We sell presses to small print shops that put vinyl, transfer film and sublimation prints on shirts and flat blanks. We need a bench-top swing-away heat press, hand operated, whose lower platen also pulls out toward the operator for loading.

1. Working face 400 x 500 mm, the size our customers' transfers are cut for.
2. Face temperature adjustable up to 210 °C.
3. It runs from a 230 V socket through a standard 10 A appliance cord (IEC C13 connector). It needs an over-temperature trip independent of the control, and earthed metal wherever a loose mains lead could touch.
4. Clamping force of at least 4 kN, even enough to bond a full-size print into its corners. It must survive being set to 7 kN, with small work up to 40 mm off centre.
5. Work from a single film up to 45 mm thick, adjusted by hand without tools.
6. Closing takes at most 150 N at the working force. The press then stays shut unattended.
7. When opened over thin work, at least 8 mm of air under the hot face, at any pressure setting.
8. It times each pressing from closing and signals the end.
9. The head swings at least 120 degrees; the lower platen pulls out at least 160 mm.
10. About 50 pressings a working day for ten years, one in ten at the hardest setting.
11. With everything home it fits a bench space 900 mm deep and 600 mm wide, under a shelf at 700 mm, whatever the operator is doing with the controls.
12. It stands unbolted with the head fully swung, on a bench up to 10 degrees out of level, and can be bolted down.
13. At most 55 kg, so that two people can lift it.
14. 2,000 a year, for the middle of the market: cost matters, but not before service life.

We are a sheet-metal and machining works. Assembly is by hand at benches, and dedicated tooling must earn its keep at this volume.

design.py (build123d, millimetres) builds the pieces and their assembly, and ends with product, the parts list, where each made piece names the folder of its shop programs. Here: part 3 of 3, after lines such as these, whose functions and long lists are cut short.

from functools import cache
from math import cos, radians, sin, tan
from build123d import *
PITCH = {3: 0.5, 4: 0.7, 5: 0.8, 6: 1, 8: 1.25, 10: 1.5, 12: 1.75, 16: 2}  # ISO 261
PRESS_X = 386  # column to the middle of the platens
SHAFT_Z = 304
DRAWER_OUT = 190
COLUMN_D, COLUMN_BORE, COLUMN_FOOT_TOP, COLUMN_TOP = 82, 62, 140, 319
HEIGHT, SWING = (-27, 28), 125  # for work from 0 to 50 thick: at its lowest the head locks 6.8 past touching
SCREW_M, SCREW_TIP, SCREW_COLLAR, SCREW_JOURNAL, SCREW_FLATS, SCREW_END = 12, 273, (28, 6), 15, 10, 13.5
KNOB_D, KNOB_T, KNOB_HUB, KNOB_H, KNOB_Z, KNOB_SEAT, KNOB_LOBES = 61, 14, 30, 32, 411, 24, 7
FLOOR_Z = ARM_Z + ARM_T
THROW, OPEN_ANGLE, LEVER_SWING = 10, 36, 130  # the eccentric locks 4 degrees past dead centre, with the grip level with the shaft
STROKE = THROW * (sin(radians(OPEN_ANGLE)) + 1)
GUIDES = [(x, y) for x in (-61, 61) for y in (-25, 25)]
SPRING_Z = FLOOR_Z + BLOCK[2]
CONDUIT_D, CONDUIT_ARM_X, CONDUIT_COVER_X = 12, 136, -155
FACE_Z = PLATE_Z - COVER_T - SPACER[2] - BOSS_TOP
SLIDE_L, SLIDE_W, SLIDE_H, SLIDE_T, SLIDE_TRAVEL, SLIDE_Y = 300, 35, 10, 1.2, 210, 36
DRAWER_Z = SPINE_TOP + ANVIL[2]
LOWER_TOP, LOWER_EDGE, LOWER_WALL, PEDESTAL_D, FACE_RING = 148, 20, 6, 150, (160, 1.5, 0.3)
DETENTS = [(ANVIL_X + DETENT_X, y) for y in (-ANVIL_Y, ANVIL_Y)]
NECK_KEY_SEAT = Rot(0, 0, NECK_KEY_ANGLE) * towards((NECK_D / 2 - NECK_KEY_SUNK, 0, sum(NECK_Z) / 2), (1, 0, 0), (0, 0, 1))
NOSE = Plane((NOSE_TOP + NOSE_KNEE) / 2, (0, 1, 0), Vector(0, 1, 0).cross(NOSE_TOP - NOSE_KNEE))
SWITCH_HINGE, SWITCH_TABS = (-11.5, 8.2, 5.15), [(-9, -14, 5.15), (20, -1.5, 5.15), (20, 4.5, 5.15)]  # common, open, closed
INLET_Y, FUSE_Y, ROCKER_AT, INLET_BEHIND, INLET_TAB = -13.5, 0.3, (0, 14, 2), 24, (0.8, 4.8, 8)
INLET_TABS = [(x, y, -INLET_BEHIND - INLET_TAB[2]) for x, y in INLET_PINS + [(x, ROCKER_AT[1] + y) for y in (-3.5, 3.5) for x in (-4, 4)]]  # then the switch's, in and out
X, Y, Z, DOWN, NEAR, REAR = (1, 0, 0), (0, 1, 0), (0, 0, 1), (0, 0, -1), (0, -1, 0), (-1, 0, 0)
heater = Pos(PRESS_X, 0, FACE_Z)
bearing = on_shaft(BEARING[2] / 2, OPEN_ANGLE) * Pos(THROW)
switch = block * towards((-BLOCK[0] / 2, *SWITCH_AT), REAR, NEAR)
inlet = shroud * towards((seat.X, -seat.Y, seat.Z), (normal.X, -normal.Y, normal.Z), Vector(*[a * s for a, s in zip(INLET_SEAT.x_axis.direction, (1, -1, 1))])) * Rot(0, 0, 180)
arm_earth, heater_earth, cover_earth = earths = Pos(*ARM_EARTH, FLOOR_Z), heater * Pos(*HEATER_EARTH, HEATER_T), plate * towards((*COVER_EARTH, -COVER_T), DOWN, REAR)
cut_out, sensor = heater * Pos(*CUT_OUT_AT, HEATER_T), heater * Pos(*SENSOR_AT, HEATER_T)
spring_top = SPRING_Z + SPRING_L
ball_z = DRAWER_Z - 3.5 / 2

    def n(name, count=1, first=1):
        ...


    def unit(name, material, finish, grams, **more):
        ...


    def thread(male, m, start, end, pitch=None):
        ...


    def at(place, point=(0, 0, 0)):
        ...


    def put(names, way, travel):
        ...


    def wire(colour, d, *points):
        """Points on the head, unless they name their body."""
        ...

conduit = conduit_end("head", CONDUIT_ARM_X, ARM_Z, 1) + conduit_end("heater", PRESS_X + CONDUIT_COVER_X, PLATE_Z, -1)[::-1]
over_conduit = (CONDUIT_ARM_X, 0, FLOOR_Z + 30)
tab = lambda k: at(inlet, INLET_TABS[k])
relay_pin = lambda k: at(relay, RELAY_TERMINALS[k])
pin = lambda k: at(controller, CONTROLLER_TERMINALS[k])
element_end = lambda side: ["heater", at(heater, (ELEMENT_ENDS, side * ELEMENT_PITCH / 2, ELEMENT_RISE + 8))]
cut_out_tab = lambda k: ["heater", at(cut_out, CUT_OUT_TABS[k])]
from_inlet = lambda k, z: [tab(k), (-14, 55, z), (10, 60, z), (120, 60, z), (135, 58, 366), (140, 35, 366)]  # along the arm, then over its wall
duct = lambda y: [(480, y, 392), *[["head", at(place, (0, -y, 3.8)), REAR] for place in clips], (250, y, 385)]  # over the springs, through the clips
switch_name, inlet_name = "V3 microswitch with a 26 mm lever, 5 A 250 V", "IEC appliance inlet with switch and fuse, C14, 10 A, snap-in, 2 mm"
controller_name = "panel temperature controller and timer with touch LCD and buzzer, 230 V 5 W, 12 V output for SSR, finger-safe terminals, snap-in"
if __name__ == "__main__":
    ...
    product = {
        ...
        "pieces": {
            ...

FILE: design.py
            "Heating element": unit("tubular heating element 230 V 1800 W, 8 mm, serpentine with hanger wires, for casting in", "stainless steel 304", "stainless steel", 700),
            "Thermal cut-out": unit("ceramic bimetal thermal cut-out, 260 C, hand reset by a long button, 10 A, flat tabs", "steatite ceramic", "white ceramic", 8),
            "Sensor": unit("type K thermocouple, M4 screw-in", "stainless steel 304", "stainless steel", 4, threads=[thread(True, 4, (0, 0, 0), (0, 0, -6))]),
            "Earth lug": unit("high-temperature ring terminal M4, 2.5 mm2, 340 C", "steel, nickel plated", "nickel", 0.8),
            "Relay": unit("solid state relay 25 A, 24 to 380 V AC, control 3 to 32 V DC", "potted plastic on aluminium", "white plastic", 103),
            "Timer switch": unit(switch_name, "pbt", "black plastic", 6),
            "Timer switch lever": unit(switch_name, "stainless steel 304", "stainless steel", 0.6),
            "Controller": unit(controller_name, "PC-ABS V0", "black plastic", 170),
            "Controller screen": unit(controller_name, "glass", "blue, lit", 11),
            "Inlet": unit(inlet_name, "pa6", "black plastic", 27),
            "Main switch rocker": unit(inlet_name, "pc", "red plastic", 1.5),
        },
        "bodies": {
            "frame": ["Base-1"],
            "drawer": ["Drawer-1", "Drawer handle-1", "Lower platen-1", "Cushion-1", *n("Drawer rail", 2), *n("Drawer rail screw", 6), *n("Handle screw", 2), *n("Platen screw", 2)],
            "near ball": ["Detent ball-1"],
            "far ball": ["Detent ball-2"],
            "head": [
                "Sleeve-1", "Grease nipple-1", "Sleeve cap-1", "Stop bar-1", "Stop screw-1", "Thrust bearing housing washer-1", "Arm-1", "Rear guard-1", "Nose guard-1", "Stop pin-1", "Swing bar-1", "Handgrip-1", "Handgrip screw-1", "Handgrip nut-1",
                "Guide block-1", *n("Block screw", 4), *n("Shaft bush", 2), *n("Post bush", 8), *n("Return spring", 4), "Conduit gland-1", "Gland nut-1", "Earth lug-1", "Earth washer-1", "Earth screw-1", *n("Earth strip", 2), *n("Earth washer", 2, 4), *n("Earth screw", 2, 3), "Relay-1", *n("Relay washer", 2), *n("Relay screw", 2),
                "Timer switch-1", *n("Switch screw", 2), "Shroud-1", *n("Standoff", 4), *n("Shroud washer", 4), *n("Shroud screw", 4), "Controller-1", "Controller screen-1", "Inlet-1", *n("Cable clip", 2),
            ],
            "knob": ["Pressure screw-1", "Thrust bearing shaft washer-1", "Retaining washer-1", "Retaining nut-1", "Seat nut-1", "Knob-1", "Cap nut-1"],
            "lever": ["Shaft-1", "Eccentric-1", "Eccentric key-1", "Bearing inner ring-1", "Support ring-1", "Stop dog-1", "Dog key-1", *n("Circlip", 2), "Near lever-1", "Far lever-1", "Lever washer-1", "Lever screw-1", "Grip rod-1", "Grip sleeve-1", *n("Grip screw", 2)],
            "roller": ["Bearing outer ring-1"],
            "heater": [
                "Pressure plate-1", "Wear pad-1", *n("Pad screw", 2), "Timer pin-1", *n("Timer nut", 2), "Timer washer-1", "Timer screw-1", *n("Guide post", 4), *n("Spring washer", 4), *n("Spring nut", 4), *n("Heater washer", 4), *n("Heater screw", 4),
                "Heated platen-1", "Heating element-1", "Insulation-1", *n("Spacer", 8), "Heater cover-1", *n("Cover screw", 4), "Conduit gland-2", "Gland nut-2", "Thermal cut-out-1", *n("Cut-out screw", 2), "Sensor-1",
                *n("Earth lug", 2, 2), *n("Earth washer", 2, 2), "Earth screw-2", "Earth stud-1", "Earth nut-1",
            ],
            "trip": ["Timer switch lever-1"],
            "rocker": ["Main switch rocker-1"],
        },

        "joins": [
            ["Column-1", "Spine-1", "weld"],  # MIG, all round and through both walls; a fillet of 4 over the upper seam
            *[[a, b, "weld"] for a, b in (  # MIG fillets; those of the arm on the sleeve are 5, on both sides of floor and walls and round the floor's ends
                ("Foot bar-1", "Spine-1"), ("Foot bar-2", "Spine-1"), ("Base-1", "Foot bar-1"), ("Base-1", "Foot bar-2"), ("Foot flange-1", "Base-1"), ("Stop post-1", "Foot flange-1"),
                ("Sleeve cap-1", "Sleeve-1"), ("Stop bar-1", "Sleeve-1"), ("Arm-1", "Sleeve-1"), ("Stop pin-1", "Arm-1"), ("Swing bar-1", "Arm-1"), ("Rear guard-1", "Arm-1"), ("Nose guard-1", "Arm-1"),
                ("Near lever-1", "Shaft-1"), ("Timer pin-1", "Pressure plate-1"))],
            ["Swing key-1", "Column-1", "press"],
            *[[bush, "Guide block-1", "press"] for bush in n("Shaft bush", 2) + n("Post bush", 8)],
            *[[post, "Pressure plate-1", "press"] for post in n("Guide post", 4)],
            ["Earth stud-1", "Heater cover-1", "press"],  # self-clinching: the sheet flows into its undercut
            ["Cushion-1", "Lower platen-1", "glue"],  # neutral-curing (alkoxy) silicone adhesive, good to 250 C
            *[[clip, "Shroud-1", "glue"] for clip in n("Cable clip", 2)],
            *[[a, b, "glue"] for a, b in (  # anaerobic thread lock, good to 230 C
                ("Stop screw-1", "Stop bar-1"), ("Lever screw-1", "Shaft-1"), ("Grip screw-1", "Grip rod-1"), ("Grip screw-2", "Grip rod-1"),
                *[(screw, "Drawer-1") for screw in n("Drawer rail screw", 6)])],
            ["Bearing inner ring-1", "Eccentric-1", "press"],
            ["Grip sleeve-1", "Grip rod-1", "press"],  # the foam is stretched on by hand
            ["Heated platen-1", "Heating element-1", "overmould"],  # the aluminium is cast round the tube
            ["Insulation-1", "Heated platen-1", "rests"],
            ["Controller screen-1", "Controller-1", "glue"],
            ["Controller-1", "Shroud-1", "snap"],
            ["Inlet-1", "Shroud-1", "snap"],
        ],
        "joints": [
            {"name": "drawer", "type": "slide", "on": "frame", "moves": "drawer", "at": [PRESS_X, 0, DRAWER_Z], "axis": X, "range": [-DRAWER_OUT, SLIDE_TRAVEL - DRAWER_OUT]},
            *[{"name": body, "type": "slide", "on": "frame", "moves": body, "at": [x, y, ball_z], "axis": Z, "range": [-0.2, 0.8]} for body, (x, y) in zip(("near ball", "far ball"), DETENTS)],
            {"name": "head", "type": "turn-slide", "on": "frame", "moves": "head", "at": [0, 0, COLUMN_TOP], "axis": Z, "range": {"slide": list(HEIGHT), "turn": [0, SWING]}},
            {"name": "knob", "type": "hinge", "on": "head", "moves": "knob", "at": [0, 0, KNOB_Z], "axis": Z, "range": [h * 360 / PITCH[SCREW_M] for h in HEIGHT]},
            # The return springs hold the lever on its open stop, and the clamping force holds it shut past dead centre; the hand only moves it
            {"name": "lever", "type": "hinge", "on": "head", "moves": "lever", "at": [PRESS_X, 0, SHAFT_Z], "axis": Y, "range": [0, LEVER_SWING], "holds_by": "hand"},
            {"name": "roller", "type": "hinge", "on": "lever", "moves": "roller", "at": at(bearing), "axis": Y},
            {"name": "heater", "type": "slide", "on": "head", "moves": "heater", "at": [PRESS_X, 0, FLOOR_Z], "axis": DOWN, "range": [0, STROKE]},
            {"name": "trip", "type": "hinge", "on": "head", "moves": "trip", "at": at(switch, SWITCH_HINGE), "axis": X, "range": [0, 6.8]},
            {"name": "rocker", "type": "hinge", "on": "head", "moves": "rocker", "at": at(inlet, ROCKER_AT), "axis": list(inlet.y_axis.direction), "range": [0, 18]},
        ],
        "stops": [
            {"joint": "lever", "at": 0, "between": ["Stop dog-1", "Stop pin-1"]},
            {"joint": "lever", "at": LEVER_SWING, "between": ["Stop dog-1", "Stop pin-1"]},
            {"joint": "head.turn", "at": 0, "between": ["Stop bar-1", "Home screw-1"]},
            {"joint": "head.turn", "at": SWING, "between": ["Stop screw-1", "Swing key-1"]},
            *[{"joint": "head.slide", "at": h, "between": ["Stop screw-1", "Column-1"]} for h in HEIGHT],
            {"joint": "drawer", "at": -DRAWER_OUT, "between": ["Drawer rail-1", "Fixed rail-1"]},  # the outer stop is inside the slides
        ],
        "couples": [{"follows": "head.slide", "drive": "knob", "ratio": PITCH[SCREW_M] / 360, "between": ["Column nut-1", "Pressure screw-1"]}],
        "followers": [
            {"joint": "heater", "between": ["Wear pad-1", "Bearing outer ring-1"], "toward": -1},
            {"joint": "trip", "between": ["Timer switch lever-1", "Timer washer-1"], "toward": -1},
            {"joint": "near ball", "between": ["Detent ball-1", "Drawer-1"], "toward": 1},
            {"joint": "far ball", "between": ["Detent ball-2", "Drawer-1"], "toward": 1},
        ],
        "springs": [{"copy": copy, "from": ["head", [PRESS_X + x, y, SPRING_Z]], "to": ["heater", [PRESS_X + x, y, spring_top]]} for copy, (x, y) in zip(n("Return spring", 4), GUIDES)],
        "cables": [  # leads end in insulated receptacles, flag-shaped at the inlet and the timer switch; under the heater cover they are nickel wire in glass braid
            {"d": CONDUIT_D, "finish": "black rubber", "through": conduit},
            *[wire(colour, 2.5, tab(a), at(inlet, (INLET_TABS[a][0], 0, -34)), tab(b)) for colour, a, b in (("brown", 0, 3), ("blue", 1, 4))],  # fuse and neutral to the switch
            wire("brown", 2.5, *from_inlet(5, 346), (155, 14, 325), relay_pin(1)),
            wire("brown", 2.5, relay_pin(0), over_conduit, *conduit, ["heater", at(heater, (-142, 14, 26))], ["heater", at(heater, (-140, 48, 34))], ["heater", at(heater, (-150, 106, 34))], cut_out_tab(1)),
            wire("brown", 2.5, cut_out_tab(0), ["heater", at(heater, (-166, 48, 34))], element_end(1)),
            wire("blue", 2.5, *from_inlet(6, 342), over_conduit, *conduit, ["heater", at(heater, (-157, -12, 27))], element_end(-1)),
            wire("green", 2.5, *from_inlet(2, 324), (115, 20, 310), at(arm_earth, (13, 0, 2))),
            wire("green", 2.5, at(arm_earth, (13, 0, 2)), over_conduit, *conduit, ["heater", at(heater_earth, (13, 0, 2))]),
            wire("green", 2.5, *[["heater", at(place, (13, 0, 2))] for place in (heater_earth, cover_earth)]),
            wire("brown", 2, pin(7), *duct(9), *from_inlet(5, 350)[::-1]),
            wire("blue", 2, pin(6), *duct(6.5), *from_inlet(6, 338)[::-1]),
            wire("red", 1.5, pin(5), *duct(4), relay_pin(3)),
            wire("black", 1.5, pin(4), *duct(1.5), relay_pin(2)),
            *[wire(colour, 1.5, pin(k), *duct(y), over_conduit, *conduit, ["heater", at(sensor, (0, 0, 12))]) for colour, k, y in (("green", 3, -1.5), ("white", 2, -4))],
            wire("grey", 1.5, pin(0), *duct(-9), (245, 20, 340), (265, 32, 297), at(switch, SWITCH_TABS[0])),
            wire("grey", 1.5, pin(1), *duct(-6.5), (255, -30, 340), (285, -34, 312), (293, -18, 309), at(switch, SWITCH_TABS[1])),
        ],
        "order": [
            {"put": ["Spine-1"]}, put("Column-1", Z, 60), put(n("Foot bar", 2), DOWN, 20), put("Base-1", Z, 320), put("Foot flange-1", Z, 240), put("Stop post-1", Z, 30),
            put(n("Foot", 4), DOWN, 25),
            *[step for k in (1, 2) for step in (
                {"group": f"anvil {k}", "steps": [{"put": [f"Anvil-{k}"]}, put([f"Detent-{k}", f"Detent ball-{k}"], DOWN, 15)]},
                put(f"@anvil {k}", Z, 30))],
            put(n("Anvil screw", 4), Z, 30),
            put(n("Fixed rail", 2), X, 330), put(n("Fixed rail screw", 6), Z, 30),
            {"group": "drawer", "steps": [
                {"put": ["Drawer-1"]}, put(n("Drawer rail", 2), DOWN, 50), put(n("Drawer rail screw", 6), DOWN, 20), put("Drawer handle-1", X, 20), put(n("Handle screw", 2), REAR, 20),
                put("Lower platen-1", Z, 20), put(n("Platen screw", 2), DOWN, 30), put("Cushion-1", Z, 10)]},
            put("@drawer", X, 320),  # the slides' halves part at their release catches
            put("Swing key-1", NECK_KEY_SEAT.z_axis.direction, 15),
            put("Column nut-1", Z, 20), put(n("Column screw", 6), Z, 25), put("Pressure screw-1", Z, 65), put(["Thrust bearing shaft washer-1", "Thrust bearing housing washer-1"], Z, 95),
            {"group": "head", "steps": [
                {"put": ["Sleeve-1"]}, put("Sleeve cap-1", Z, 20), put("Stop bar-1", X, 20), put("Arm-1", X, 60), put("Stop pin-1", Y, 20), put("Swing bar-1", DOWN, 20), put("Rear guard-1", REAR, 430), put("Nose guard-1", X, 110),
                put("Grease nipple-1", Y, 10), put("Conduit gland-1", DOWN, 15), put("Gland nut-1", Z, 100), put("Earth lug-1", Z, 100), put("Earth washer-1", Z, 100), put("Earth screw-1", Z, 100), put("Relay-1", Z, 80), put(n("Relay washer", 2), Z, 80), put(n("Relay screw", 2), Z, 80),
                {"group": "block", "steps": [
                    {"put": ["Guide block-1"]}, put("Shaft bush-1", NEAR, 30), put("Shaft bush-2", Y, 30), put(n("Post bush", 4), DOWN, 25), put(n("Post bush", 4, 5), Z, 25),
                    put(["Timer switch-1", "Timer switch lever-1"], REAR, 15), put(n("Switch screw", 2), REAR, 20),
                    put("Earth strip-1", NEAR, 10), put("Earth washer-4", NEAR, 10), put("Earth screw-3", NEAR, 15)]},
                put("@block", Z, 70), put(n("Block screw", 4), DOWN, 25),
                {"group": "eccentric", "steps": [{"put": ["Eccentric-1"]}, put(["Bearing inner ring-1", "Bearing outer ring-1"], Y, 25), put("Support ring-1", Y, 10), put("Eccentric key-1", Y, 30)]},
                put("@eccentric", Z, 90),
                {"group": "shaft", "steps": [{"put": ["Shaft-1"]}, put("Near lever-1", NEAR, 10), put("Circlip-1", Y, 155)]},
                put("@shaft", NEAR, 155), put("Stop dog-1", Y, 50), put("Dog key-1", Y, 50), put("Circlip-2", Y, 40), put("Far lever-1", Y, 10), put("Lever washer-1", Y, 10), put("Lever screw-1", Y, 20),
                {"group": "heater", "steps": [
                    {"put": ["Heating element-1"]}, put("Heated platen-1", DOWN, 40),  # these two leave the casting die as one
                    put(["Thermal cut-out-1", "Sensor-1", "Earth lug-2"], Z, 30), put("Earth washer-2", Z, 30), put([*n("Cut-out screw", 2), "Earth screw-2"], Z, 30),
                    put("Insulation-1", Z, 30), put(n("Spacer", 8), Z, 10),
                    {"group": "cover", "steps": [{"put": ["Heater cover-1"]}, put("Earth stud-1", Z, 15), *[put(name, DOWN, 45) for name in ("Earth lug-3", "Earth washer-3", "Earth nut-1")], put("Conduit gland-2", Z, 15), put("Gland nut-2", DOWN, 45)]},
                    put("@cover", Z, 45), put(n("Cover screw", 4), Z, 25),
                    {"group": "plate", "steps": [{"put": ["Pressure plate-1"]}, put("Timer pin-1", Z, 15), put(n("Guide post", 4), DOWN, 175), put("Wear pad-1", Z, 10), put(n("Pad screw", 2), DOWN, 25)]},
                    put("@plate", Z, 10), put(n("Heater washer", 4), Z, 10), put(n("Heater screw", 4), Z, 40)]},
                put("@heater", DOWN, 150), put(n("Return spring", 4), Z, 80), put(n("Spring washer", 4), Z, 20), put(n("Spring nut", 4), Z, 20),
                {"group": "striker", "steps": [{"put": ["Timer screw-1"]}, *[put(name, DOWN, 30) for name in ("Timer washer-1", "Timer nut-2", "Timer nut-1")]]},
                put("@striker", Z, 40),
                put(n("Standoff", 4)[::2], NEAR, 10), put(n("Standoff", 4)[1::2], Y, 10), put("Handgrip-1", Z, 10), put("Handgrip screw-1", Z, 100), put("Handgrip nut-1", DOWN, 15)]},
            put("@head", Z, 320), put("Retaining washer-1", Z, 70), put("Retaining nut-1", Z, 70), put("Earth strip-2", Z, 70), put("Earth washer-5", Z, 70), put("Earth screw-4", Z, 70), put("Stop screw-1", X, 30),
            put("Home nut-1", NEAR, 10), put("Home screw-1", NEAR, 30),
            {"group": "shroud", "steps": [{"put": ["Shroud-1"]}, put(n("Cable clip", 2), DOWN, 30), put(["Controller-1", "Controller screen-1"], NOSE.z_dir, 45), put(["Inlet-1", "Main switch rocker-1"], inlet.z_axis.direction, 35)]},
            put("@shroud", Z, 290),
            *[put(n(name, 4)[k::2], way, 15) for name in ("Shroud washer", "Shroud screw") for k, way in enumerate((NEAR, Y))],
            put("Seat nut-1", Z, 45), put("Knob-1", Z, 40), put("Cap nut-1", Z, 15),
            {"group": "grip", "steps": [{"put": ["Grip rod-1"]}, put("Grip sleeve-1", Y, 185)]},
            put("@grip", Z, 40), put("Grip screw-1", NEAR, 25), put("Grip screw-2", Y, 25),
        ],
        "carries": [{"on": ["Cushion-1"], "newtons": 100}],  # the work and a hand on the open drawer
        "spec": {
            "volts": 230, "watts": 1800, "hot": {"Heating element-1": 250, "Heated platen-1": 232}, "size": [919, 537, 535], "grams": 54400,
            "work": [{"drive": "lever", "by": "arm", "out": "heater", "travel": round(STROKE, 1), "newtons": 5000}],
            "loads": [{"joint": "lever", "newtons": 200}, {"joint": "heater", "newtons": 8000}],
        },
        "show": [
            {"light": True, "seconds": 0.4},
            {"move": {"drawer": -DRAWER_OUT}, "seconds": 1},
            {"move": {"knob": (LOWER_TOP - FACE_Z + STROKE) * 360 / PITCH[SCREW_M]}, "seconds": 1},
            {"move": {"lever": LEVER_SWING}, "seconds": 1.3},
            {"move": {"lever": 0}, "seconds": 1},
            {"move": {"head.turn": 100}, "seconds": 1.5},
        ],
    }
